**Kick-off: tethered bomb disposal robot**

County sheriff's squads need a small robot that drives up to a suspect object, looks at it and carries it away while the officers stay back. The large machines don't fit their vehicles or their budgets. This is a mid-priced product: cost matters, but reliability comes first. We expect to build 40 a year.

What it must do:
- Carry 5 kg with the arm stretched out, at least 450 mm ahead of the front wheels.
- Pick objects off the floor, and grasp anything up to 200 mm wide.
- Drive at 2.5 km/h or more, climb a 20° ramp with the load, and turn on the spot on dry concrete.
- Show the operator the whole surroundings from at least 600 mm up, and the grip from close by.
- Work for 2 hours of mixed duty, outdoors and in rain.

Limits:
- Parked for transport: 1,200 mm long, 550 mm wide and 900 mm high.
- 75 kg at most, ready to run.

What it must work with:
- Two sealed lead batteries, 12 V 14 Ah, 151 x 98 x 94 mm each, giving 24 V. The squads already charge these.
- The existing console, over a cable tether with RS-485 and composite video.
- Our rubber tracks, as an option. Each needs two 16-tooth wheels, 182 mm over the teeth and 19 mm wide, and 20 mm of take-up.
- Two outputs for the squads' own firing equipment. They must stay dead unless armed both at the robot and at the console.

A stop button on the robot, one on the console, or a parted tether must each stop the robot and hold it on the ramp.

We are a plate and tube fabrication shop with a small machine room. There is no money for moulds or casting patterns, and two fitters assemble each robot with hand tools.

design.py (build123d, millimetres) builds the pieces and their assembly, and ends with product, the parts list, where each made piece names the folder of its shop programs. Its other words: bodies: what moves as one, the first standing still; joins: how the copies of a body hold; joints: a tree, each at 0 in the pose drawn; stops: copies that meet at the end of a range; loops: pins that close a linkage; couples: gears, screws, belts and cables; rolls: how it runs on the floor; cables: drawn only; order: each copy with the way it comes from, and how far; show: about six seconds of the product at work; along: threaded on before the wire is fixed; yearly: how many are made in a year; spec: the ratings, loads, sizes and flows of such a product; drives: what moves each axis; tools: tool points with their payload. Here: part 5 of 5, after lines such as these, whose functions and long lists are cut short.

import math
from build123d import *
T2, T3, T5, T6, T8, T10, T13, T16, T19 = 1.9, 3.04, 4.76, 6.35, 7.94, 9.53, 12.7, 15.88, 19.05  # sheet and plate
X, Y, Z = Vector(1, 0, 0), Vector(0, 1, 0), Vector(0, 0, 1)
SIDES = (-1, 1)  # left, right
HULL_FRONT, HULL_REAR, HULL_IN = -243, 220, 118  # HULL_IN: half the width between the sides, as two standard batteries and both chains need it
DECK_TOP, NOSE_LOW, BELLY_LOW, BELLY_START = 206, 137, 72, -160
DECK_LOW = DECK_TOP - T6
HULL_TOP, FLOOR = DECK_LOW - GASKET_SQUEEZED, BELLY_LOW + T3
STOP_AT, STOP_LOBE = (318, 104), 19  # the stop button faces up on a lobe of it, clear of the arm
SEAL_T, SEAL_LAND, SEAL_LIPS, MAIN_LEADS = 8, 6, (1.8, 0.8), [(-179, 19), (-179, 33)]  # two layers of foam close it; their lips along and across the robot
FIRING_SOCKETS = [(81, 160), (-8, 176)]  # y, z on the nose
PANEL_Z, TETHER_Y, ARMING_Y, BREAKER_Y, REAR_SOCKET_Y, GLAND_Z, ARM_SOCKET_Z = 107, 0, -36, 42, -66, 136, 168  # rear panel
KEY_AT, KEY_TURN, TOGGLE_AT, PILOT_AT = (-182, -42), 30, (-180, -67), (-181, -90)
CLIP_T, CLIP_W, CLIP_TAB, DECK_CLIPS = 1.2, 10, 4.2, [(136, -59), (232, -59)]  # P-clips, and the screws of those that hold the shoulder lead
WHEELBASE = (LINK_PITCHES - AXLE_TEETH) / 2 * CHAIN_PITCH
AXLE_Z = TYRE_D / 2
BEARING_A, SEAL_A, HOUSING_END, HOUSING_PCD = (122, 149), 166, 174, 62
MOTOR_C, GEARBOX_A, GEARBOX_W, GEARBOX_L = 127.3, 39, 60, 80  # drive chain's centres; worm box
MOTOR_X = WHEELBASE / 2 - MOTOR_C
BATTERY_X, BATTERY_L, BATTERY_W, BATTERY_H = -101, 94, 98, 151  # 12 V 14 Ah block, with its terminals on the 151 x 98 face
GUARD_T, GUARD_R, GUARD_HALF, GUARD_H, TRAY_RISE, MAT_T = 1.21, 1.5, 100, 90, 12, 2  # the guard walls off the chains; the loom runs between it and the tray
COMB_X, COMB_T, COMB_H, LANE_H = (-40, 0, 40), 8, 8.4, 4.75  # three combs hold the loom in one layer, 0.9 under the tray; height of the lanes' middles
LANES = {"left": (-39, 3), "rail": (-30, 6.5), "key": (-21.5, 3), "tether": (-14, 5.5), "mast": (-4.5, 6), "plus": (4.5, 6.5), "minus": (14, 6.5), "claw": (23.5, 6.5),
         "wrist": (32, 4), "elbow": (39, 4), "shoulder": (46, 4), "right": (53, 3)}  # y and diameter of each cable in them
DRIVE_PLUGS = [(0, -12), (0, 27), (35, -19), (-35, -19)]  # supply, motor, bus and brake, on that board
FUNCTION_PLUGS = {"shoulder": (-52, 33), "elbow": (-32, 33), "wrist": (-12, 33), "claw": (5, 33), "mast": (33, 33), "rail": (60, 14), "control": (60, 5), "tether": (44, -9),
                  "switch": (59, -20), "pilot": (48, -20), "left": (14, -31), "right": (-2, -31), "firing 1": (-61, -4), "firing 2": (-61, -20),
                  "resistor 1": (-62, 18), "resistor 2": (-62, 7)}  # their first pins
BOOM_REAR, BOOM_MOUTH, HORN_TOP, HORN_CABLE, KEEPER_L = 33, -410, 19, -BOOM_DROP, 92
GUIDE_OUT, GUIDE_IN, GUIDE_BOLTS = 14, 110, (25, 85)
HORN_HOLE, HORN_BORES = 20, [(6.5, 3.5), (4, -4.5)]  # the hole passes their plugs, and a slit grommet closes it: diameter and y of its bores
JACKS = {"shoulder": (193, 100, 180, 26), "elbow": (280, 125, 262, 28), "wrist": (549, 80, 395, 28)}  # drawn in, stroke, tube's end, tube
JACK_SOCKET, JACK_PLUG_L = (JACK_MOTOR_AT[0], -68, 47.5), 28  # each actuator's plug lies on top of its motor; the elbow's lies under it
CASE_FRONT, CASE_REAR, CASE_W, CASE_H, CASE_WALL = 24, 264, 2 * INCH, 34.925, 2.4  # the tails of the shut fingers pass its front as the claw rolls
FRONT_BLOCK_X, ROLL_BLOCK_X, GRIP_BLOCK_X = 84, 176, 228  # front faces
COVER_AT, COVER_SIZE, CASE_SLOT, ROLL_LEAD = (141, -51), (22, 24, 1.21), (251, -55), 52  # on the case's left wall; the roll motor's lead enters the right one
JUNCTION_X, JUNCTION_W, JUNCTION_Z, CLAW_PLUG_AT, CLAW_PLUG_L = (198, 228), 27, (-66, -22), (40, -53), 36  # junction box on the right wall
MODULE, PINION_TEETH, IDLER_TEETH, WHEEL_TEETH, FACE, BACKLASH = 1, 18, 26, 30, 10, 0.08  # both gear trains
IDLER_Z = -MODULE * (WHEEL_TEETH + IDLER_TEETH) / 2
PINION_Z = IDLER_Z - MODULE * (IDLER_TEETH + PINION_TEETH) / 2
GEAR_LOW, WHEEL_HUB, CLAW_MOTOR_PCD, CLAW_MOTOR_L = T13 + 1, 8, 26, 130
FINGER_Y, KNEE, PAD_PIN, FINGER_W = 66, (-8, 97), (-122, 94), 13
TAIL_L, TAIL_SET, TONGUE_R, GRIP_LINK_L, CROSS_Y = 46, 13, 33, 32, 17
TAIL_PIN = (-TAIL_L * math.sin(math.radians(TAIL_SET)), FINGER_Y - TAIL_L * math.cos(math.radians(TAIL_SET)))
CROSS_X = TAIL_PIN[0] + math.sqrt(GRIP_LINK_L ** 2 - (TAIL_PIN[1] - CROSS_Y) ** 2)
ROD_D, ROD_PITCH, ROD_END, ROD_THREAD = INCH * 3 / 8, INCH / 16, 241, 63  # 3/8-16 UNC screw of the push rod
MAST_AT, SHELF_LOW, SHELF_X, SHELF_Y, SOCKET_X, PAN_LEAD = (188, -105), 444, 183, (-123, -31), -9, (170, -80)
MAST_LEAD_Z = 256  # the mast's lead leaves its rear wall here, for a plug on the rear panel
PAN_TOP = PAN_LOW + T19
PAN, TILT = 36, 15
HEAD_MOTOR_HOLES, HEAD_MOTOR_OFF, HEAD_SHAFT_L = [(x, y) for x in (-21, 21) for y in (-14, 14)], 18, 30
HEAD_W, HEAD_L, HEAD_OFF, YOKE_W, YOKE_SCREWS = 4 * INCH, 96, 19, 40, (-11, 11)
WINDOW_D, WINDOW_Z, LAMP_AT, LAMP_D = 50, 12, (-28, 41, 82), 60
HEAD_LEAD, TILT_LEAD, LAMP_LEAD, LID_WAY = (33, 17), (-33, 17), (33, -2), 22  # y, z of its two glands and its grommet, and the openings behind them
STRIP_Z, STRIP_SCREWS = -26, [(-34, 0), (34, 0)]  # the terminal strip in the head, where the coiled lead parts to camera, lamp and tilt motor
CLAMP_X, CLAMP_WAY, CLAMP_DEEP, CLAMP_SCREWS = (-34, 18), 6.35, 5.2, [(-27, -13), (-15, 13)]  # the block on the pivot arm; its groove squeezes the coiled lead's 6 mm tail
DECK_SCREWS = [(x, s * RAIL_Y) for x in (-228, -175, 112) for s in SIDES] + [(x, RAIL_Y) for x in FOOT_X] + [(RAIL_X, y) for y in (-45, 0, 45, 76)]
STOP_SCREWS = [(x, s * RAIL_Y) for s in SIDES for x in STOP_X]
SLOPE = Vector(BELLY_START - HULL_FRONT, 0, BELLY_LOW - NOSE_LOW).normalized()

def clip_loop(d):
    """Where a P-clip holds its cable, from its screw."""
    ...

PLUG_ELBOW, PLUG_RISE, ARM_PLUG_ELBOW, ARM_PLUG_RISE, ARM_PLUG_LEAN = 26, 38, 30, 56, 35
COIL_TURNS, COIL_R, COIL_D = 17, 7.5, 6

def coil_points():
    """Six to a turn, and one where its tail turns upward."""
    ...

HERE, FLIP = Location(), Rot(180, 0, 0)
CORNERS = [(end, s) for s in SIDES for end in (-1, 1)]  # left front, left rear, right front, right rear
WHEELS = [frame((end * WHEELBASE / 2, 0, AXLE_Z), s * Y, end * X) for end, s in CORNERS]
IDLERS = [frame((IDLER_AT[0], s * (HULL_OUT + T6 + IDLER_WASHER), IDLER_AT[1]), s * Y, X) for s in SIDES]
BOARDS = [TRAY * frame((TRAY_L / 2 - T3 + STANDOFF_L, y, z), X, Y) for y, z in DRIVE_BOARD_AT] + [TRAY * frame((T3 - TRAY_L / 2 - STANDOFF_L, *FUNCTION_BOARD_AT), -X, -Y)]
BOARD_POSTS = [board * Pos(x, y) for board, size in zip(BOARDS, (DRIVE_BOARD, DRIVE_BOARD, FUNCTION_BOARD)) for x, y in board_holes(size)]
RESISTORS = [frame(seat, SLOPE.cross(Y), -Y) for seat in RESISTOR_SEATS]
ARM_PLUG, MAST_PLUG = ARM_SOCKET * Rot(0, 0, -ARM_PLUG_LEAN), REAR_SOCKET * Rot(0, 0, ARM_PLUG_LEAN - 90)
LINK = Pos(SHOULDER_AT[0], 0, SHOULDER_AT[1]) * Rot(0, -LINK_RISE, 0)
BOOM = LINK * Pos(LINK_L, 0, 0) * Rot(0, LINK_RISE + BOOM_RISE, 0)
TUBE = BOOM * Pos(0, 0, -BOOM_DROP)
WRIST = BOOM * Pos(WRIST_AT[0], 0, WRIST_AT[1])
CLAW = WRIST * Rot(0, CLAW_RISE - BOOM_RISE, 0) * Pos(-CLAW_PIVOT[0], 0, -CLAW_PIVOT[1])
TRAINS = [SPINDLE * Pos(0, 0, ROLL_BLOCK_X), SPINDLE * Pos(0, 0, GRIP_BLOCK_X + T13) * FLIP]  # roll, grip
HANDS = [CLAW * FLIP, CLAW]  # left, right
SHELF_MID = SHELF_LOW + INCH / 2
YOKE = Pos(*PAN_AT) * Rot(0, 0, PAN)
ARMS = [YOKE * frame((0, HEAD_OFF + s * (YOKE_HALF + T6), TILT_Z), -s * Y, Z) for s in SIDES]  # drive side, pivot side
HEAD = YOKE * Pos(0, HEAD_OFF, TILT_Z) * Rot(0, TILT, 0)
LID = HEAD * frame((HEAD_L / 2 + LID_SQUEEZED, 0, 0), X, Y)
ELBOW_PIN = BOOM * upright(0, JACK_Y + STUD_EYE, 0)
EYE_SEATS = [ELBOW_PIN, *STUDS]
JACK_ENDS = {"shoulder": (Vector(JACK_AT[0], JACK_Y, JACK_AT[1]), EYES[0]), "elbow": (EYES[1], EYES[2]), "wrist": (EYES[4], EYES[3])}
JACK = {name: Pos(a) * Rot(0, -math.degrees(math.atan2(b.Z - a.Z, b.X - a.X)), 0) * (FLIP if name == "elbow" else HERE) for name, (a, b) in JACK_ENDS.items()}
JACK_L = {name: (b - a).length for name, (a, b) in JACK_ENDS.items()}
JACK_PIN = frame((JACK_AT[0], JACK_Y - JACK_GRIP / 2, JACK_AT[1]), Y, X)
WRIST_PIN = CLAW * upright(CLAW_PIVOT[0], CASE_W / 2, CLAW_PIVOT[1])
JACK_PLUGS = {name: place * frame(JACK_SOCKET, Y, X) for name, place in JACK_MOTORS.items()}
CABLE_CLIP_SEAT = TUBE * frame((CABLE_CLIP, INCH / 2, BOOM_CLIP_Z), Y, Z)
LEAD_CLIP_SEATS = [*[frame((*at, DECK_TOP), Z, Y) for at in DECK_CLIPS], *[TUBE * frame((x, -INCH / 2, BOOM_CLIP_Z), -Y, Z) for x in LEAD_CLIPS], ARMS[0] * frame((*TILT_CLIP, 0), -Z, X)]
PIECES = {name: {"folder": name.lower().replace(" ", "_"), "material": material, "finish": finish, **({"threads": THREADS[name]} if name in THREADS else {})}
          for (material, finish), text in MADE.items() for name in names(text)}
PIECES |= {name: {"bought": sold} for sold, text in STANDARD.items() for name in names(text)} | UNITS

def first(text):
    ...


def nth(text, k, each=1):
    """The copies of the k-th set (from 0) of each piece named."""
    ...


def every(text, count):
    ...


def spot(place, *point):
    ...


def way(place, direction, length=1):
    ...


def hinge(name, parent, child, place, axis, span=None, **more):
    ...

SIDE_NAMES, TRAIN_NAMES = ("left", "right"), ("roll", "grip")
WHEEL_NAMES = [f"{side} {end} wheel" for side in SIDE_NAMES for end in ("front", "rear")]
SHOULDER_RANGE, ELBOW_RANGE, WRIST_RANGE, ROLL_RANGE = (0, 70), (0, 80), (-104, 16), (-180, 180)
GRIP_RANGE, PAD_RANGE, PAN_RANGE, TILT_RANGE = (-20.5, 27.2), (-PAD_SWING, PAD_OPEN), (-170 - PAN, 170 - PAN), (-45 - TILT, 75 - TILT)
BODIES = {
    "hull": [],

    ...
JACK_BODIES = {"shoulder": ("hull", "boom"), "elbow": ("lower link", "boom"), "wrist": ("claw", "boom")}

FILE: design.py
JOINTS = [
    *[hinge(name, "hull", name, Pos(end * WHEELBASE / 2, s * BEARING_A[1], AXLE_Z), Y) for name, (end, s) in zip(WHEEL_NAMES, CORNERS)],
    *[hinge(f"{side} motor", "hull", f"{side} motor", Pos(MOTOR_X, s * GEARBOX_A, AXLE_Z), Y) for side, s in zip(SIDE_NAMES, SIDES)],
    *[hinge(f"{side} idler", "hull", f"{side} idler", place * Pos(0, 0, 8), Z) for side, place in zip(SIDE_NAMES, IDLERS)],
    # Shoulder and elbow use their whole ranges only together: the controller keeps the elbow between 28 degrees under and 22 over the shoulder's angle,
    hinge("shoulder", "hull", "lower link", LINK, -Y, SHOULDER_RANGE, after={"elbow": 22}),
    hinge("elbow", "lower link", "boom", BOOM, Y, ELBOW_RANGE, after={"shoulder": 40}),
    hinge("wrist", "boom", "claw", WRIST, Y, WRIST_RANGE),
    hinge("claw roll", "claw", "palm", TRAINS[0], Z, ROLL_RANGE),
    hinge("grip nut", "claw", "grip nut", TRAINS[1], -Z),
    {"name": "grip", "type": "slide", "on": "palm", "moves": "push rod", "at": spot(CLAW, FRONT_BLOCK_X, 0, 0), "axis": way(CLAW, X), "range": list(GRIP_RANGE),
     "after": {f"{side} pad": PAD_RANGE[0] for side in SIDE_NAMES}},
    *[hinge(f"{name} idler", "claw", f"{name} idler", train * Pos(IDLER_Z, 0, GEAR_LOW), s * Z) for name, train, s in zip(TRAIN_NAMES, TRAINS, (1, -1))],
    *[hinge(f"{name} pinion", "claw", f"{name} pinion", train * Pos(PINION_Z, 0, 0), s * Z) for name, train, s in zip(TRAIN_NAMES, TRAINS, (1, -1))],
    *[hinge(f"{side} finger", "palm", f"{side} finger", hand * Pos(0, FINGER_Y), Z) for side, hand in zip(SIDE_NAMES, HANDS)],
    *[hinge(f"{side} link", "push rod", f"{side} link", hand * Pos(CROSS_X, CROSS_Y), Z) for side, hand in zip(SIDE_NAMES, HANDS)],
    *[hinge(f"{side} pad", f"{side} finger", f"{side} pad", hand * Pos(*PAD_PIN), Z, PAD_RANGE, holds_by=[f"Pad spring washer-{2 * k + 1}", f"Finger-{k + 1}"])
      for k, (side, hand) in enumerate(zip(SIDE_NAMES, HANDS))],
    *[hinge(f"{name} actuator", JACK_BODIES[name][0], f"{name} actuator", Pos(JACK_ENDS[name][0]), Y) for name in JACKS],
    *[{"name": f"{name} rod", "type": "slide", "on": f"{name} actuator", "moves": f"{name} rod", "at": spot(JACK[name], end, 0, 0), "axis": way(JACK[name], X),
       "range": [round(shut - JACK_L[name], 2), round(shut + stroke - JACK_L[name], 2)]} for name, (shut, stroke, end, _) in JACKS.items()],
    hinge("pan", "hull", "yoke", YOKE * Pos(0, 0, PAN_TOP), Z, PAN_RANGE),
    hinge("tilt", "yoke", "head", HEAD, Y, TILT_RANGE),
]
COUPLES = [
    *[{"follows": f"{side} front wheel", "drive": f"{side} rear wheel", "between": nth("Axle sprocket", k, 2), "belt": f"Link chain-{k + 1}"} for k, side in enumerate(SIDE_NAMES)],
    *[{"follows": f"{side} motor", "drive": f"{side} rear wheel", "between": nth("Motor sprocket, Drive sprocket", k), "belt": f"Drive chain-{k + 1}"} for k, side in enumerate(SIDE_NAMES)],
    {"follows": "grip nut", "drive": "grip", "ratio": -360 / ROD_PITCH, "between": first("Grip nut, Push rod")},
    *[{"follows": f"{name} idler", "drive": joint, "ratio": -WHEEL_TEETH / IDLER_TEETH, "between": nth("Idler gear, Gear wheel", k)} for k, (name, joint) in enumerate(zip(TRAIN_NAMES, ("claw roll", "grip nut")))],
    *[{"follows": f"{name} pinion", "drive": f"{name} idler", "ratio": -IDLER_TEETH / PINION_TEETH, "between": nth("Motor pinion, Idler gear", k)} for k, name in enumerate(TRAIN_NAMES)],
]


def joined(how, one, others):
    return [[one, other, how] for other in others]


JOINS = [
    *joined("weld", "Belly-1", first("Left side, Right side, Cross rail")), *joined("weld", "Left side-1", ["Side rail-1"]), *joined("weld", "Right side-1", ["Side rail-2"]),
    *joined("weld", "Motor plate-1", first("Belly, Left side")), *joined("weld", "Motor plate-2", first("Belly, Right side")),
    *joined("weld", "Link tie-1", first("Left link plate, Right link plate")),
    *joined("weld", "Boom tube-1", first("Horn, Stud plate, Stud boss")), *joined("weld", "Horn-1", first("Horn cap, Elbow sleeve, Keeper boss")), ["Inner boom-1", "Boom tip-1", "weld"],
    *joined("weld", "Claw base-1", every("Wrist lug", 2)), ["Wrist lug-1", "Wrist crank-1", "weld"],
    *joined("weld", "Mast-1", first("Mast foot, Shelf")), *joined("weld", "Shelf-1", first("Socket cap, Shelf cap, Pan post")), *joined("weld", "Head box-1", first("Head front, Lamp bracket")),
    ["Data plate-1", "Belly-1", "glue"], ["Window-1", "Head front-1", "glue"], ["Case cover-1", "Claw case-1", "glue"], *joined("glue", "Well seal-1", first("Deck, Well filler")),
    *joined("glue", "Battery tray-1", every("Battery mat", 4)), *joined("glue", "Battery strap-1", every("Strap pad", 4) + ["Pull loop-1"]),
    ["Function board-1", "Tilt sensor-1", "glue"],
    *[[*nth("Battery, Lifting tape", k), "glue"] for k in range(2)], *joined("glue", "Chain guard-1", every("Loom comb", len(COMB_X))),
    *joined("press", "Battery tray-1", every("Standoff", len(BOARD_POSTS)) + every("Tray standoff", 4)),
    *[[f"Bearing housing-{k + 1}", name, "press"] for k in range(4) for name in nth("Axle bearing outer ring", k, 2) + nth("Axle seal", k)],
    *[[f"Stub axle-{k + 1}", name, "press"] for k in range(4) for name in nth("Axle bearing inner ring", k, 2)],
    *[[*nth(pair, k), how] for k in range(2) for pair, how in (("Track idler, Idler bush", "press"), ("Finger, Pad bush", "press"), ("Gear block, Needle bearing cup", "press"),
                                                             ("Gear block, Gear bearing outer ring", "press"), ("Gear block, Idler gear axle", "press"), ("Idler gear, Idler gear bush", "press"),
                                                             ("Motor pinion, Pinion bearing inner ring", "press"))],
    *joined("press", "Shoulder lug-1", every("Shoulder bush, Shoulder lug dowel", 2)), *joined("glue", "Pinion block-1", every("Pinion bearing outer ring", 2)),
    *[[f"{one}-{k + 1}", name, how] for k in range(2) for one, others, how in (("Finger", "Finger bush", "press"), ("Pad holder", "Grip pad", "glue")) for name in nth(others, k, 2)],
    *joined("press", "Claw base-1", every("Block dowel, Front dowel, Pinion block dowel", 2)),
    *[[link, pin_name, "press"] for k in range(2) for link in nth("Grip link", k, 2) for pin_name in nth("Link pin", k, 2)],
    ["Left link plate-1", "Elbow bush-1", "press"], ["Right link plate-1", "Elbow bush-2", "press"], ["Boom tip-1", "Wrist bush-1", "press"],
    ["Front block-1", "Front bearing outer ring-1", "glue"], *joined("press", "Roll spindle-1", first("Front bearing inner ring, Gear bearing inner ring")),
    ["Grip nut-1", "Gear bearing inner ring-2", "press"], ["Crosshead-1", "Crosshead pin-1", "press"], ["Push rod-1", "Crosshead pin-1", "press"],
    *joined("press", "Pan block-1", every("Pan bearing outer ring", 2)), *joined("press", "Pan spindle-1", every("Pan bearing inner ring", 2)),
    *[[f"{wall}-1", f"{name} grommet-1", "snap"] for wall, name in (("Mast", "Foot"), ("Horn", "Horn"), ("Claw case", "Case"), ("Shelf", "Small"))], ["Head lid-1", "Small grommet-2", "snap"],
    ["Drive arm-1", "Tilt bush-1", "press"], ["Pivot arm-1", "Tilt bush-2", "press"],
]


# ---------------------------------------------------------------- order of assembly
def put(what, direction=None, travel=60, place=HERE, **more):
    what = first(what) if isinstance(what, str) else what
    return {"put": what, **({"from": way(place, direction), "travel": travel} if direction else {}), **more}


def led(what, *moves, place=HERE):
    return {"put": first(what) if isinstance(what, str) else what, "path": [way(place, move) for move in moves]}


def group(name, steps, direction=None, travel=100, place=HERE, moves=()):
    """Built aside, then put in."""
    return [{"group": name, "steps": steps}, led([f"@{name}"], *moves, place=place) if moves else put([f"@{name}"], direction, travel, place)]


def bearing(name, k):
    return nth(f"{name} inner ring, {name} outer ring", k)


def axle_steps(k):
    wheel = WHEELS[k]
    cartridge = [put(nth("Stub axle", k)), put(bearing("Axle bearing", 2 * k), -Z, 70, wheel), put(bearing("Axle bearing", 2 * k + 1), Z, 70, wheel), put(nth("Bearing housing", k), -Z, 110, wheel),
                 put(nth("Bearing circlip", k), Z, 55, wheel), put(nth("Seal sleeve", k), Z, 55, wheel), put(nth("Axle seal", k), Z, 55, wheel), put(nth("Sprocket key, Hub key", k), X, 40, wheel)]
    steps = [*group(f"axle {k + 1}", cartridge, Z, 70, wheel), led(nth("Housing screw", k, 4), -62 * CORNERS[k][1] * Y, -20 * CORNERS[k][0] * X, 120 * Z), led(nth("Axle sprocket", k), -60 * CORNERS[k][1] * Y, 120 * Z), put(nth("Sprocket set screw", k), Z, 80)]
    return steps + [led(nth("Drive sprocket", k // 2), -40 * CORNERS[k][1] * Y, -20 * X, 130 * Z), put(nth("Sprocket set screw", 4 + k // 2), Z, 80)] * (k % 2)


def drive_steps(k):
    s = SIDES[k]
    motor = [put(nth("Drive motor, Drive motor shaft", k)), put(nth("Motor sprocket", k), s * Y, 40), put(nth("Sprocket set screw", 6 + k), Z, 60)]
    return [*group(f"drive {k + 1}", motor, Z, 130), put(nth("Motor washer", k, 4), -Z, 20), put(nth("Motor bolt", k, 4), -Z, 30),
            put(nth("Link chain", k), in_place="opened"), put(nth("Drive chain", k), in_place="opened"),
            led(nth("Chain slipper", k), 6 * Z, -20 * s * Y, 100 * Z), led(nth("Slipper nut plate", k), -10 * s * Y, 100 * Z),
            put(nth("Slipper cover", k), s * Y, 30), put(nth("Slipper screw", k, 2), s * Y, 40)]


def idler_arm_steps(k):
    out = SIDES[k] * Y
    return [put(nth("Idler arm", k), out, 80), put(nth("Idler arm screw", k, 2), out, 80)]


def idler_steps(k):
    out = SIDES[k] * Y
    return [put(nth("Idler washer", k), out, 80), *group(f"idler {k + 1}", [put(nth("Track idler", k)), put(nth("Idler bush", k), -out, 30)], out, 80), put(nth("Idler axle", k), out, 80)]


def wheel_steps(k):
    wheel = WHEELS[k]
    hub = [put(nth("Wheel hub", k)), put(nth("Track sprocket", k), -Z, 30, wheel), put(nth("Track sprocket screw", k, 4), -Z, 40, wheel)]
    tyre = [put(nth("Tyre, Inner tube", k)), put(nth("Rim half", 2 * k), -Z, 60, wheel), put(nth("Rim half", 2 * k + 1), Z, 60, wheel),
            led(nth("Rim screw", k, 4), 13 * Z, -5 * X, 50 * Z, place=wheel), put(nth("Rim nut", k, 4), -Z, 50, wheel)]
    return [*group(f"hub {k + 1}", hub, Z, 90, wheel), put(nth("Hub washer", k), Z, 20, wheel), put(nth("Hub bolt", k), Z, 30, wheel),
            *group(f"wheel {k + 1}", tyre, Z, 70, wheel), put(nth("Wheel bolt", k, 4), Z, 70, wheel)]


def train_steps(k):
    train, motor = TRAINS[k], f"{TRAIN_NAMES[k].capitalize()} motor"
    idler = [put(nth("Idler gear", k)), put(nth("Idler gear bush", k), Z, 20, train)]
    pinion = [put(nth("Motor pinion", k)), put(bearing("Pinion bearing", k), Z, 20, train)]
    return [put(nth("Gear block", k)), put(nth("Idler gear axle", k), -Z, 40, train), put(bearing("Gear bearing", k), -Z, 20, train), put(nth("Bearing cover", k), -Z, 20, train),
            put(nth("Bearing screw", k, 4), -Z, 20, train), put(nth("Needle bearing cup, Needle bearing rollers", k), -Z, 20, train), put(f"{motor}, {motor} shaft", -Z, 40, train),
            put(nth("Claw motor screw", k, 4), Z, 30, train), *group(f"idler gear {k + 1}", idler, Z, 30, train), put(nth("Idler gear clip", k), -X, 3, train),
            *group(f"pinion {k + 1}", pinion, Z, 40, train)]


def gear_wheel_steps(k):
    """Onto its shaft, which is there first."""
    return [put(nth("Gear wheel", k), Z, 65, TRAINS[k]), *[put(nth("Wheel set screw", 2 * k + n), side, 25, TRAINS[k]) for n, side in enumerate((X, Y))]]


def finger_steps(k):
    hand = HANDS[k]
    pad = [put(nth("Pad holder", k)), put(nth("Grip pad", 2 * k), -Y, 20, hand), put(nth("Grip pad", 2 * k + 1), -Y, 20, hand)]
    return [put(nth("Finger", k)), put(nth("Pad bush", k), Z, 20, hand), *[put(nth(name, 2 * k + n), s * Z, 20, hand) for name in ("Finger bush", "Pad spring washer") for n, s in enumerate(SIDES)],
            *group(f"pad {k + 1}", pad, -Y, 40, hand), put(nth("Pad pin, Knee screw", k), Z, 45, CLAW), put(nth("Pad clip", k), -X, 20, CLAW)]


def link_steps(k):
    hand = HANDS[k]
    return [*group(f"finger {k + 1}", finger_steps(k), Y, 80, hand), put(nth("Grip link", 2 * k), -Z, 30, hand), put(nth("Link pin", k, 2), Z, 30, hand), put(nth("Grip link", 2 * k + 1), Z, 30, hand)]


def battery_steps(k):
    return group(f"battery {k + 1}", [put(nth("Battery, Battery plus terminal", k)), put(nth("Lifting tape", k), in_place="threaded")], Z, 130)


def clip_step(k, place):
    return put(nth("Pin clip", k), -X, 25, place)


def plug_step(name):
    return put(nth("Actuator plug", list(JACKS).index(name)), Z, 10, JACK_PLUGS[name])


def lead_clip_steps(k):
    return [put(nth(name, k), Z, 15, LEAD_CLIP_SEATS[k]) for name in ("Lead clip", "Clip screw")]


HULL_STEPS = [
    put("Belly"), put("Left side", -Y), put("Right side", Y), put(every("Motor plate", 2), Z, 130), put(every("Side rail", 2), Z), put("Cross rail", Z), put("Data plate", -X),
    put("Cable gland", X, 25), led("Gland nut", -30 * X, 130 * Z), led("Tether socket, Arm socket, Rear socket", -40 * X, 130 * Z), put("Panel nut M18, Panel nut M20, Panel nut M25", X, 25),
    put(every("Firing resistor", 2), Z, 130), put(every("Resistor screw", 2), Z, 130, RESISTORS[0]),
    *[step for k in range(4) for step in axle_steps(k)],
    put(every("Firing socket", 2), -X), put("Arming key", X), led("Circuit breaker", -40 * X, 130 * Z),
    put(every("Panel nut M16", 2), X, 25), put(["Panel nut M16-3"], -X, 35), put("Panel nut M12", X, 25),
    *idler_arm_steps(0), *idler_arm_steps(1), put("Contactor, Branch breakers", Z, 130), put(every("Floor screw", 4), -Z, 20), *drive_steps(0), *drive_steps(1),
    put("Chain guard", Z, 130), put(every("Loom comb", len(COMB_X)), Z, 130),  # the loom is laid in now, in plain sight
    *group("tray", [put("Battery tray"), put(every("Tray standoff", 4), Z, 20), put(every("Standoff", 8), -X, 20), put(nth("Standoff", 2, 4), X, 20), put(every("Battery mat", 4), Z, 100),
                    put(every("Drive board", 2), X, 20), *group("function board", [put("Function board"), put("Tilt sensor", -X, 20)], -X, 20), put(every("Board screw", 8), X, 20), put(nth("Board screw", 2, 4), -X, 20)], Z, 130),
    put(every("Tray screw", 4), -Z, 20), put("Deck gasket", Z),
    *group("deck", [
        put("Deck"), put("Well seal", -Z, 20), put("Well filler", Z, 20), put(every("Actuator lug", 2) + first("Shoulder lug, Battery plug, Key switch, Power key, Stop button, Pilot lamp, Eye bolt, Accessory mount"), Z),
        put("Lamp switch", -Z), put(every("Shoulder lug dowel", 2), -Z, 30), put(every("Shoulder lug screw, Actuator lug screw", 4) + every("Plug screw", 2), -Z),
        put(["Panel nut M16-4", "Panel nut M16-5", "Panel nut M8-1", "Eye nut-1"], -Z),
        put(["Shoulder bush-1"], -Y, 25), put(["Shoulder bush-2"], Y, 25), put(["Panel nut M12-2"] + every("Mount screw", 2), Z),
        put("Mount shoe", Z), put("Mount bolt", -X), put("Mount nut", X, 25)], Z),
    put(every("Deck screw", len(DECK_SCREWS)), Z), put(every("Idler stop", 2), Z), put(every("Idler stop screw", len(STOP_SCREWS)) + every("Tension screw", 2), Z), *idler_steps(0), *idler_steps(1),
]
PALM_STEPS = [
    put("Push rod"), put("Crosshead", -X, 30, CLAW), put("Crosshead pin", Z, 30, CLAW), *link_steps(0), *link_steps(1),
    *group("spindle", [put("Roll spindle"), put(bearing("Front bearing", 0), X, 130, CLAW)], X, 190, CLAW),
    put(["Palm plate-1"], -Z, 40, CLAW), put("Palm spacer", Z, 40, CLAW), put(["Palm plate-2"], Z, 40, CLAW),
    put(every("Palm screw", 4) + every("Finger axle", 2) + ["Spacer screw-1"], Z, 60, CLAW), put(every("Palm nut", 4) + every("Claw nut", 3), -Z, 30, CLAW),
]
GRIP_STEPS = [*train_steps(1), put("Grip nut", X, 45, CLAW), *gear_wheel_steps(1)]
CLAW_STEPS = [  # the spindle is pressed into the roll bearing while that ring can be backed from behind; the grip motor then screws its nut onto the rod
    put("Claw base"), put(every("Wrist lug", 2), -Z, 30, CLAW), put("Wrist crank", -Y, 30), put(["Actuator stud-4"], -Y, 30), put(every("Front dowel, Pinion block dowel", 2) + ["Block dowel-1"], Z, 20, CLAW),
    *group("roll train", [*train_steps(0), put("Pinion block", X, 30, CLAW)], Z, 110, CLAW), put("Case cap, Front block", Z, 110, CLAW), put(every("Base screw", 2) + nth("Base screw", 1, 4), -Z, 60, CLAW),
    *group("case", [put("Claw case"), put("Case cover", -Y, 20), put("Case grommet", Y, 20)], Z, 110, CLAW),
    put(["Case screw-1", "Case screw-3", "Case screw-4"], -Y, 30), put(nth("Case screw", 2, 2), Y, 30), *group("palm", PALM_STEPS, -X, 230, CLAW), *gear_wheel_steps(0),
    *group("grip train", GRIP_STEPS, X, 70, CLAW), put(["Block dowel-2"] + nth("Base screw", 1, 2), -Z, 60, CLAW), put(["Case screw-2"], -Y, 30),
    put("Junction box", Y, 30), put(every("Junction screw", 2), Y, 40),
    put("Gear hood, Camera stand", Z, 70, CLAW), put(every("Hood screw", 4) + every("Stand screw", 2), Z, 40, CLAW), put("Claw camera, Claw camera body, Claw camera glass", Z, 40, CLAW), put(every("Claw camera screw", 2), Z, 50, CLAW),
]
BOOM_STEPS = [  # the arm's harness is drawn through the empty tube, small plugs first, and laid between the guide's halves before they go in
    put("Boom tube"), put("Horn", Z, 90, BOOM), put("Horn cap", Z, 20, BOOM), put("Elbow sleeve", Y, 70), put("Keeper boss", X, 30, BOOM), put("Stud plate", Y, 30), put("Stud boss", -Y, 70),
    put(["Actuator stud-2"], Y, 30), put(["Actuator stud-3"], -Y, 30), put("Horn grommet", X, 30, BOOM),
    *group("inner boom", [put("Inner boom"), put("Boom tip", -X, 50, BOOM), put("Wrist bush", Y, 40), put(["Boom guide-1"], -Z, 30, BOOM), put(["Boom guide-2"], Z, 30, BOOM)], -X, 130, BOOM),
    put(every("Boom screw", 2), Z, 70, BOOM), put(every("Boom nut", 2), -Z, 20, BOOM), *lead_clip_steps(2), *lead_clip_steps(3), put("Cable clip", Y, 15), put(["Clip screw-6"], Y, 15),
    *group("claw", CLAW_STEPS, Z, 80, CLAW), put("Wrist pin", Y, 70), clip_step(6, WRIST_PIN),
    put("Wrist actuator, Wrist actuator motor, Wrist actuator rod", -Y), clip_step(3, EYE_SEATS[3]), clip_step(4, EYE_SEATS[4]), plug_step("wrist"), put("Claw plug", -X, 25, CLAW),
]
ARM_STEPS = [
    *group("lower link", [put("Right link plate"), put("Link tie", -Y, 20), put("Left link plate", -Y, 20), put(["Elbow bush-1"], Y, 20), put(["Elbow bush-2"], -Y, 20), put("Actuator stud", Y, 30)], Z),
    put("Pivot pin", Y, 100), put("Pin washer", -Y, 20), put("Pin screw", -Y, 30),
    *group("boom", BOOM_STEPS, Z, 250), put("Elbow pin", -Y, 100), put(["Pin washer-2"], Y, 20), put(["Pin screw-2"], Y, 30), put("Hand screw", X, 100, BOOM),
    led("Arm plug", 45 * X, -60 * Z, 200 * X), *lead_clip_steps(0), *lead_clip_steps(1),
    put("Elbow actuator, Elbow actuator motor, Elbow actuator rod", Y), clip_step(1, EYE_SEATS[1]), clip_step(2, EYE_SEATS[2]), plug_step("elbow"),
    put(every("Aerial base", 2), Z), put(every("Aerial nut", 2), -Z, 30),
    put("Shoulder actuator, Shoulder actuator motor, Shoulder actuator rod", -Y, turn={"at": spot(BOOM), "axis": [0, 1, 0], "angle": 8}), clip_step(0, ELBOW_PIN),
    put("Actuator pin", -Y, 50), clip_step(5, JACK_PIN), plug_step("shoulder"),
]
HEAD_STEPS = [
    put("Head box"), put("Head front", -X, 20, HEAD), put("Lamp bracket", Z, 20, HEAD), put("Window", X, 110, HEAD), put(every("Trunnion", 2), X, 80, HEAD),
    put(every("Trunnion screw", 4), -Y, 20, HEAD), put(nth("Trunnion screw", 1, 4), Y, 20, HEAD), put(every("Head top screw", 4), Z, 20, HEAD),
    put("Lamp, Lamp lens", Z, 40, HEAD), put("Lamp screw", -Y, 30, HEAD),
]
MAST_STEPS = [
    put("Mast foot"), put("Mast", Z, 20), put("Shelf", Z, 20), put("Socket cap", -Y, 20), put("Shelf cap", Y, 20), put("Pan post", Z, 20), put("Small grommet", Z, 20), put("Foot grommet", X, 20),
    put("Mast socket", -Y, 30), put(every("Socket screw", 4), -Y, 30),
    *group("pan", [put("Pan spindle"), put(bearing("Pan bearing", 1), -Z, 30), put(bearing("Pan bearing", 0), -Z, 30), put("Pan circlip", -Z, 20), put("Pan block", -Z, 30),
                   put("Head gearbox, Head gearbox cover, Head motor, Head motor shaft", -Z, 40), put(every("Pan motor screw", 4), Z, 50), put("Pan set screw", X, 30, YOKE)], Z),
    put(every("Pan block screw", 2), Z, 50), put("Yoke base", Z, 20), put(every("Yoke screw", 4), Z, 30), *group("head", HEAD_STEPS, Z),
    *group("tilt drive", [put("Drive arm"), put(["Tilt bush-1"], Y, 20, YOKE), put(nth("Head gearbox, Head gearbox cover, Head motor, Head motor shaft", 1), -Y, 40, YOKE), put(every("Tilt motor screw", 4), Y, 40, YOKE)], -Y, 50, YOKE),
    *group("pivot arm", [put("Pivot arm"), put(["Tilt bush-2"], -Y, 20, YOKE)], Y, 30, YOKE), put(every("Yoke arm screw", 2), -Y, 30, YOKE), put(nth("Yoke arm screw", 1, 2), Y, 30, YOKE),
    put("Tilt pin", Y, 40, YOKE), put(every("Trunnion set screw", 2), X, 70, HEAD),
    *group("zoom camera", [put("Head back"), put("Zoom camera", -X, 100, HEAD), put(every("Zoom camera screw", 2), Z, 20, HEAD),
                           put("Terminal strip", -X, 80, HEAD), put(every("Strip screw", 2), -X, 80, HEAD)], X, 110, HEAD),
    put(every("Head back screw", 2), -Z, 15, HEAD), put(nth("Head back screw", 1, 2), Z, 20, HEAD), put("Head gasket", X, 20, HEAD),
    *group("head lid", [put("Head lid"), put(["Cable gland-2", "Cable gland-3", "Small grommet-2"], X, 20, HEAD), put(["Gland nut-2", "Gland nut-3"], -X, 20, HEAD)], X, 20, HEAD),
    put(every("Lid screw", 4), X, 20, HEAD), led("Head plug, Coiled lead", -14 * Y, -100 * X), put("Lead clamp", Y, 20, YOKE), put(every("Lead clamp screw", 2), Y, 30, YOKE), *lead_clip_steps(4),
]
ORDER = [
    *HULL_STEPS, *ARM_STEPS, *group("mast", MAST_STEPS, moves=(5 * Z, -200 * Y)), put(every("Mast bolt", 3) + ["Short mast bolt-1"], Z, 27), led("Mast plug", 14 * X, -20 * Z, 200 * X),
    *[step for k in range(4) for step in wheel_steps(k)], *battery_steps(0), *battery_steps(1),
    *group("strap", [put("Battery strap"), put(every("Strap pad", 4), -Z), put("Pull loop", in_place="threaded")], Z), put(every("Strap screw", 2), Z),
]


# ---------------------------------------------------------------- cables
# Rails:  24 V, 50 A   two 12 V 14 Ah batteries, joined by a fusible link of 80 A, through the battery plug and the circuit breaker; two leads of 10 mm2
#         24 V, 4 A    control rail, through a branch breaker and the key switch
#         24 V, 50 A   drive rail, behind the contactor; branch breakers of 25 A for each drive board (4 mm2) and 15 A for the function board (2.5 mm2), to XT60 plugs of 30 A
#         12 V, 2 A    cameras and lamp; 5 V, 1 A logic and sensors: fused converters on the function board, on the control rail, so they stay on after a stop
# Stop loop: key switch, stop button, tether, the console's stop button, tether, contactor's coil. Either button or a parted tether drops the drive rail.
#         Each wheel brake's coil lies in series with an auxiliary contact of the contactor, so a stop sets the brakes even while the motors feed that rail downhill.
# Wheel motors, 11 A, 22 A peak, and their brakes, 0.5 A: one drive board each, on the RS-485 bus; two leads to the motor (2.5 mm2) and one to the brake.
# Shoulder, elbow and wrist actuators, 3.5 A, with their own end switches; roll motor, 0.9 A; grip motor, 1.9 A; pan and tilt motors, 0.6 A:
#         one current-limited bridge each on the function board, fed from the drive rail; shoulder, elbow and wrist leads, claw cable and mast cable.
# Roll brake, 0.3 A: its own switch on that board, and two cores of the claw cable. The thin leads of all three brakes and of the pilot lamp have a resettable fuse each.
# Potentiometers of the three actuators, angle sensors of pan and tilt, absolute encoders of roll and grip: inputs of that board, in their motors' cables.
# Tilt sensor: on that board. By it the controller limits the arm's reach and the robot's speed.
# Cameras and lamp: 12 V and video in the claw and mast cables; the function board switches the lamp. Tether: RS-485, video, stop loop and arming loop.
# Firing sockets, 4.6 A at most: each is shorted and cut off by a relay on that board, whose coil is fed only through the arming key and the console's arming switch.
#         Each has its own time-lag 5 A fuse in a holder and its own resistor before the relay, both monitored, and behind it a switch that a one-shot opens after 45 ms.
# Lamp switch and pilot lamp: an input and an output of the board.
# The loom lies side by side in three combs under the battery tray, and runs on between the gearboxes, away from the chains.
# Arm and mast plug in outside, on the rear panel; the claw, the head and each actuator have a plug of their own.
# The leads to the deck's switches are long enough to be plugged in while the deck is held above the hull.
def run(body, *points, place=HERE):
    return [(body, (place * Pos(*point)).position) for point in points]


def cable(d, *runs, finish="black rubber"):
    """Straight between the corners of its runs, and round each in as wide an arc as there is room for, eight diameters at most."""
    bodies, corners = zip(*[point for stretch in runs for point in stretch])
    legs = [b - a for a, b in zip(corners, corners[1:])]
    backs = [0, *(8 * d * math.tan(math.radians(a.get_angle(b)) / 2) for a, b in zip(legs, legs[1:])), 0]
    room = [leg.length / max(a + b, leg.length) for leg, a, b in zip(legs, backs, backs[1:])]
    backs = [back * min(before, after) for back, before, after in zip(backs, room[:1] + room, room + room[-1:])]
    through = []
    for k, leg in enumerate(legs):
        ahead = leg.normalized()
        for body, at in ((bodies[k], corners[k] + ahead * backs[k]), (bodies[k + 1], corners[k + 1] - ahead * backs[k + 1])):
            if not through or math.dist(at, through[-1][1]) > 1:
                through.append([body, spot(Pos(at)), way(HERE, ahead)])
    return {"d": d, "finish": finish, "through": through}


def hull(*points, place=HERE):
    return run("hull", *points, place=place)


def plug(name, out):
    """Out of a plug of the function board."""
    x, y, _ = Vector(FUNCTION_PLUGS[name]) + PLUG_MIDDLES.get(name, (1.5, -1))
    return hull((x, y, PLUG_LOW), (x, y, PLUG_TOP), (x, y, out), place=BOARDS[2])


def drive_plug(k, n, pin, out):
    """Out of the n-th plug of a drive board."""
    x, y = DRIVE_PLUGS[n]
    return hull((x + pin, y, PLUG_LOW), (x + pin, y, PLUG_TOP), (x + pin, y, out), place=BOARDS[k])


def lane(name, slope, end):
    """So far down the nose's slope, straight through the combs, and on to x = end."""
    foot = Vector(LANE_FOOT, LANES[name][0], DUCT_Z)
    return hull(foot - slope * SLOPE, foot, *[(x, foot.Y, DUCT_Z) for x in (BATTERY_X + COMB_X[0] - COMB_T / 2, BATTERY_X + COMB_X[-1] + COMB_T / 2, end)])


def stack(side, z, start, end):
    """Between the gearboxes, where the cables lie in two stacks."""
    return hull((start, side * STACK_Y, z), (end, side * STACK_Y, z))


def loom(name, front, slope, end, *rear, **more):
    return cable(LANES[name][1], front, lane(name, slope, end), *rear, **more)


def arm_socket(start, z):
    """Up between the motors, into the arm's socket."""
    return hull((start, 0, ARM_SOCKET_Z + z), (HULL_REAR - 12, 0, ARM_SOCKET_Z + z))


def arm_boot(y, z, out):
    """Out of the arm plug's boot."""
    return hull((ARM_PLUG_RISE, y, ARM_PLUG_ELBOW + z), (ARM_PLUG_RISE + out, y, ARM_PLUG_ELBOW + z), place=ARM_PLUG)


def boom_way(y, duct_y):
    """In at the horn, under the stud boss, and through the guide's duct beside the inner boom, away from its screws."""
    return run("boom", (BOOM_REAR + 56, y, 0), (BOOM_REAR + 2, y, 0), (-10, y, 0), (-60, y, -15), (-120, y, -15), (-250, duct_y, 0), (BOOM_MOUTH - GUIDE_OUT - 10, duct_y, 0), place=TUBE)


def clipped(body, seat, d, start, end):
    """Through a P-clip, from one side of its screw to the other."""
    x, z = clip_loop(d)
    return run(body, *[(x, y, z) for y in (start, math.copysign(CLIP_W / 2, start), math.copysign(CLIP_W / 2, end), end)], place=seat)


def jack_plug(name, out):
    """Into an actuator's plug."""
    return run(f"{name} actuator", (0, 0, JACK_PLUG_L + out), (0, 0, JACK_PLUG_L), place=JACK_PLUGS[name])


def lid_way(at, *heights):
    """In through a gland or the grommet of the head's lid."""
    return run("head", *[(*at, z) for z in heights], place=LID)


DUCT_Z, LANE_FOOT, STACK_Y, OVER_Z, RED = FLOOR + GUARD_T + LANE_H, -158.5, 4.4, DECK_LOW - 4.2, "red plastic"  # OVER_Z: between the wheel motors and the deck
PLUG_LOW, PLUG_TOP, XT60_PIN, PLUG_MIDDLES = 8, 14, 3.6, {"claw": (9, -1.5), "mast": (10.5, -1.5), "rail": (0, 3.6), "tether": (9, 0)}  # PLUG_MIDDLES: from their first pins
BOX_Y, GLAND_ENDS, COIL_END = CASE_W / 2 + JUNCTION_W / 2, (T3 + 22, T3 - 8), coil_points()[-1]
CABLES = [
    # Batteries and main leads
    cable(6.5, hull((-152, -10.25, 228), (-152, 9.25, 228))),  # straight across, below the batteries' tops
    cable(6.5, hull((-157, -85, 226), (-164, -76, 214), (-160, -20, 213), (-160, 20, 219), (-167, 28, 226)), finish=RED),
    cable(6.5, hull((-155, 86, 228), (-177, 86, 228), (-177, 54, 236))),
    loom("plus", hull((*MAIN_LEADS[0], 215), (*MAIN_LEADS[0], 191), (*MAIN_LEADS[0], 182), (-207, 26, 144)), 53, -55, stack(1, 79, -20, 160), hull((196, 27, 104)), finish=RED),
    loom("minus", hull((*MAIN_LEADS[1], 219), (*MAIN_LEADS[1], 191), (*MAIN_LEADS[1], 183), (-201, 32, 144)), 49, -43, stack(1, 88, -12, 33), hull((110, 1, 92), (130, -12, 97))),
    cable(6.5, hull((185, BREAKER_Y, 104), (156, BREAKER_Y, 104)), finish=RED),
    *[cable(6.5, hull((x, 12, 101), (x, -12, 101)), finish=RED) for x in (142, 151)],  # contactor to branch breakers: the drive rail, and the control rail's feed
    # Key switch, stop loop and arming loop
    cable(3, plug("control", 47), hull((-237, -11, 190), (-220, 7, 183), (KEY_AT[0] - 2, KEY_AT[1], 158), (KEY_AT[0] - 2, KEY_AT[1], 175))),
    loom("key", hull((KEY_AT[0] - 7, KEY_AT[1], 180), (-197, KEY_AT[1], 180), (-229, -87, 179), (-238, -86, 164)), 90, -55, stack(-1, 93, 8, 97), hull((116, -12, 93))),
    cable(3, hull((156, -20, 92), (159, -20, 92), (196, -5, PANEL_Z - 4), (200, -5, PANEL_Z - 4))),
    cable(3, hull((200, 0, PANEL_Z + 6), (184, 0, PANEL_Z + 6), (184, 0, GLAND_Z), (262, 0, GLAND_Z), (*STOP_AT, 150), (*STOP_AT, DECK_TOP - 28))),
    cable(3, hull((200, 5, PANEL_Z + 2), (197, 5, PANEL_Z + 2), (160, 20, 104), (156, 20, 104))),
    cable(3, hull((200, -5, PANEL_Z + 2), (181, -5, PANEL_Z + 2), (176, ARMING_Y, PANEL_Z), (HULL_REAR - 31, ARMING_Y, PANEL_Z))),
    loom("tether", plug("tether", 33) + hull((-193, -9, 111)), 10, -55, stack(-1, 87, 5, 126), hull((194, 0, PANEL_Z), (200, 0, PANEL_Z))),
    # Wheel drives
    *[cable(4.5, drive_plug(k, 0, s * XT60_PIN, out), stack(-1, z, start, end), hull((x, y, over), (x, y, FLOOR + 30)), finish=RED if s > 0 else "black rubber")
      for k, s, out, z, start, end, x, y, over in ((0, 1, 28, 118, -9, 91, 110, -50, 124), (0, -1, 31, 132, -13, 90, 122, -50, 119), (1, -1, 25, 125, 3, 86, 134, -39, 122), (1, 1, 27, 139, -1, 81, 146, -28, 118))],
    *[cable(4, drive_plug(k, 1, pin, 34), hull((-8, s * 45 + pin, OVER_Z - 3), (104, s * 39 + pin, OVER_Z), (112, s * 39 + pin, 191))) for k, s in enumerate(SIDES) for pin in (-XT60_PIN, XT60_PIN)],
    *[cable(3, drive_plug(k, 3, 0, out), hull(bend, (-8, s * 56, OVER_Z - 4), (180, s * 54, OVER_Z - 3), (188, s * 50, 185)))
      for k, (s, out, bend) in enumerate(zip(SIDES, (20, 25), ((-14, -77, 120), (-14, 44, 176))))],
    *[cable(3, hull((182, s * GEARBOX_A, 132), (182, s * GEARBOX_A, 121), (146, y, 121), (146, y, 111))) for s, y in zip(SIDES, (22, 46))],  # each brake to its auxiliary contact
    loom("left", plug("left", 22) + hull((-186, -32, 114)), 25, -51, hull((-14, -21, 100)), drive_plug(0, 2, 0, 22)[::-1]),
    loom("right", plug("right", 24) + hull((-187, 0, 129), (-191, 34, 133)), 26, -53, hull((-15, 71, 97)), drive_plug(1, 2, 0, 23)[::-1]),
    # Function board, nose and deck
    loom("rail", plug("rail", 30) + hull((-205, -44, 122)), 42, -48, stack(-1, 100, -8, 82), hull((106, -12, 100))),
    cable(3, plug("switch", 20), hull((-234, -45, 144), (-240, -80, 149), (-195, -84, 132), (*TOGGLE_AT, 144), (*TOGGLE_AT, 180))),

    cable(2, plug("pilot", 39), hull((-232, -11, 147), (-232, -14, 157), (*PILOT_AT, 180), (*PILOT_AT, 188))),
    *[cable(3, plug(f"firing {k + 1}", out), hull((x, y, z), (HULL_FRONT + 18, y, z))) for k, ((y, z), out, x) in enumerate(zip(FIRING_SOCKETS, (19, 23), (-220, -206)))],
    *[cable(3, plug(f"resistor {k + 1}", out), hull(bend), hull((0, -42, 24), (0, -42, 2.7), (0, -29, 2.7), place=RESISTORS[k])) for k, (out, bend) in enumerate(((17, (-192, 68, 151)), (16, (-190, 61, 142))))],
    # Mast: from the board to its socket on the rear panel, and on from its plug
    loom("mast", plug("mast", 24) + hull((-200, -32, 152)), 38, -53, stack(-1, 79, -20, 163), hull((198, REAR_SOCKET_Y, 99), (HULL_REAR - 12, REAR_SOCKET_Y, PANEL_Z))),
    cable(6, hull((0, PLUG_RISE, PLUG_ELBOW), (0, PLUG_RISE + 36, PLUG_ELBOW), place=MAST_PLUG),
          hull((230, -110, DECK_TOP), (224, MAST_AT[1], MAST_LEAD_Z), (MAST_AT[0] + 12, MAST_AT[1], MAST_LEAD_Z), (MAST_AT[0] - 6, MAST_AT[1], MAST_LEAD_Z), (MAST_AT[0] + 3, MAST_AT[1] + 2, 442),
               (MAST_AT[0] + 1, MAST_AT[1] + 2, 459), (SHELF_X + SOCKET_X, -117, SHELF_MID))),
    cable(3, hull((SHELF_X + SOCKET_X - 5, -118, SHELF_MID), (*PAN_LEAD, 453), (*PAN_LEAD, 464), (*PAN_LEAD, 480), (173, -91, 487))),
    # Head: the coiled lead's straight tail goes through the clamp, round a loop for the tilt, and through a gland to the terminal strip, where the other leads start
    cable(COIL_D, hull(COIL_END), run("yoke", COIL_END + 8 * Z, COIL_END + 24 * Z),
          run("yoke", *[(CLAMP_X[0] + x, y, -CLAMP_DEEP / 2) for x, y in ((-16, 0), (0, 0), (YOKE_W / 2, 0), (YOKE_W / 2, -YOKE_W / 2), (YOKE_W / 2, -50))], (-25, -77, -20), (-26, -108, -9), place=ARMS[1]),
          lid_way(HEAD_LEAD, 50, *GLAND_ENDS, -25), run("head", (6, 28, STRIP_Z), (31, 26, STRIP_Z), place=HEAD)),
    cable(4, run("yoke", (HEAD_MOTOR_OFF - 24, 0, -44), (-20, 0, -44), (-47, -25, -18), place=ARMS[0]), clipped("yoke", LEAD_CLIP_SEATS[4], 4, 15, -77), run("yoke", (88, -36, 638), place=YOKE),
          lid_way(TILT_LEAD, 39, *GLAND_ENDS, -31), run("head", (14, -28, STRIP_Z), (31, -26, STRIP_Z), place=HEAD)),
    cable(3, run("head", (2, *LAMP_AT[1:]), (50, *LAMP_AT[1:]), (66, 50, 14), place=HEAD), lid_way(LAMP_LEAD, 20, -4), run("head", (38, 27, STRIP_Z + 6), place=HEAD)),
    cable(4, run("head", (31, 0, STRIP_Z), (14, 0, STRIP_Z), (14, 0, -11), place=HEAD)),
    # Arm: from the board to its socket, and on from its plug
    loom("claw", plug("claw", 28) + hull((-203, 3, 144)), 15, -26, stack(1, 97, -5, 13), arm_socket(203, -7)),
    loom("wrist", plug("wrist", 23) + hull((-191, 12, 150)), 18, -50, stack(1, 103, -19, 7), arm_socket(203, -1)),
    loom("elbow", plug("elbow", 22) + hull((-191, 32, 151)), 18, -51, stack(1, 109, 1, 10), arm_socket(202, 3.5)),
    loom("shoulder", plug("shoulder", 26) + hull((-194, 49, 134)), 35, -50, stack(1, 115, 3, 14), arm_socket(190, 8)),
    # Each free loop is longer than its greatest span over the joints' ranges: to the horn 270 and 290 for 217, to the claw 225 for 181,
    # to the wrist actuator 159 for 135, to the elbow actuator 285 for 186, and to the shoulder actuator 243 for 205.
    cable(6.5, arm_boot(0, 4, 26), run("elbow actuator", (386, 60, 220)), boom_way(HORN_BORES[0][1], 16.4), clipped("boom", CABLE_CLIP_SEAT, 6.5, 20, -8),
          run("claw", (124, 35, -98), (129, *CLAW_PLUG_AT), (JUNCTION_X[0] - CLAW_PLUG_L, *CLAW_PLUG_AT), place=CLAW)),
    cable(4, arm_boot(5.5, 0, 48), run("elbow actuator", (394, 33, 238)), boom_way(HORN_BORES[1][1], -16.4), clipped("boom", LEAD_CLIP_SEATS[2], 4, -20, 20), clipped("boom", LEAD_CLIP_SEATS[3], 4, -20, 34),
          run("wrist actuator", (72, 8, 54), place=JACK["wrist"]), jack_plug("wrist", 42)),
    cable(4, arm_boot(-5.5, 0, 13), run("elbow actuator", (-100, -14, 5), (-74, 0, 62), (-14, -9, 22), (16, -19, -1), place=JACK["elbow"]), jack_plug("elbow", 8)),
    cable(4, arm_boot(0, -5, 25), hull((259, 33, 252)), clipped("hull", LEAD_CLIP_SEATS[1], 4, -20, 20), clipped("hull", LEAD_CLIP_SEATS[0], 4, -20, 15),
          run("shoulder actuator", (35, 34, 35), place=JACK["shoulder"]), jack_plug("shoulder", 66)),
    # Claw: from the junction box to grip motor, camera and roll motor
    cable(5, run("claw", (JUNCTION_X[1], BOX_Y, -45), (262, BOX_Y, -45), (296, 18, 2), (372, 4, 6), (400, 0, PINION_Z), (GRIP_BLOCK_X + T13 + CLAW_MOTOR_L, 0, PINION_Z), place=CLAW)),
    cable(5, run("claw", (216, BOX_Y, JUNCTION_Z[1]), (216, BOX_Y, 4), (276, 30, 36), (262, 4, 62), (215, 0, 56), (170, 0, 56), place=CLAW)),
    cable(4.5, run("claw", (JUNCTION_X[0], 33, -32), (110, 33, -38), (ROLL_LEAD, 48, PINION_Z), (ROLL_LEAD, 28, PINION_Z), (ROLL_LEAD, 8, PINION_Z), place=CLAW)),
]

product = {
    "name": "Bomb disposal robot",
    "yearly": 40,
    "pieces": PIECES,
    "bodies": BODIES,
    "joins": JOINS,
    "joints": JOINTS,
    "stops": [*[{"joint": f"{side} pad", "at": end, "between": nth("Pad holder, Finger", k)} for k, side in enumerate(SIDE_NAMES) for end in PAD_RANGE],
              *[{"joint": joint["name"], "at": end, "between": first(f"{name.capitalize()} actuator rod, {name.capitalize()} actuator")}
                for name in JACKS for joint in JOINTS if joint["name"] == f"{name} rod" for end in joint["range"]]],
    "loops": [*[{"between": [f"{name} rod", JACK_BODIES[name][1]], "at": spot(Pos(JACK_ENDS[name][1])), "axis": [0, 1, 0]} for name in JACKS],
              *[{"between": [f"{side} link", f"{side} finger"], "at": spot(hand, *TAIL_PIN, 0), "axis": way(hand, Z)} for side, hand in zip(SIDE_NAMES, HANDS)]],
    "couples": COUPLES,
    "rolls": {"along": [-1, 0, 0], "wheels": [[name, f"Tyre-{k + 1}"] for k, name in enumerate(WHEEL_NAMES)]},
    "drives": [
        *[{"joint": f"{side} rear wheel", "by": nth("Drive motor, Drive motor shaft", k), "rated": 21, "peak": 45, "speed": 374, "brake": True} for k, side in enumerate(SIDE_NAMES)],
        {"joint": "shoulder", "by": first("Shoulder actuator, Shoulder actuator rod"), "rated": 160, "peak": 160, "speed": 7, "brake": True},
        {"joint": "elbow", "by": first("Elbow actuator, Elbow actuator rod"), "rated": 160, "peak": 160, "speed": 9, "brake": True},
        {"joint": "wrist", "by": first("Wrist actuator, Wrist actuator rod"), "rated": 45, "peak": 45, "speed": 20, "brake": True},
        {"joint": "claw roll", "by": first("Roll motor, Roll motor shaft"), "rated": 10, "peak": 11, "speed": 47, "brake": True},
        {"joint": "grip", "by": first("Grip motor, Grip motor shaft"), "rated": 1200, "peak": 1400, "speed": 4.7, "with": "claw roll"},
        {"joint": "pan", "by": nth("Head gearbox, Head motor shaft", 0), "rated": 3, "peak": 4.5, "speed": 30},
        {"joint": "tilt", "by": nth("Head gearbox, Head motor shaft", 1), "rated": 3, "peak": 4.5, "speed": 30},
    ],
    "tools": [{"on": "Roll spindle-1", "at": spot(CLAW, PAD_PIN[0], 0, 0), "payload_kg": 5}],
    "cables": CABLES,
    "order": ORDER,
    "show": [
        {"move": {"roll": 300, "pan": -PAN, "tilt": -35}, "seconds": 1.2},
        {"move": {"shoulder": 69, "elbow": 41, "wrist": -60, "grip": -15}, "seconds": 1.5},
        {"move": {"grip": 20, "left pad": -26, "right pad": -26}, "seconds": 0.8},
        {"move": {"shoulder": 60, "elbow": 66, "wrist": -6, "tilt": 0}, "seconds": 1.2},
        {"move": {"claw roll": 90, "roll": 0, "pan": 40}, "seconds": 1.3},
    ],
    "spec": {"grams": 65000, "volts": 24, "run_hours": 2},
}
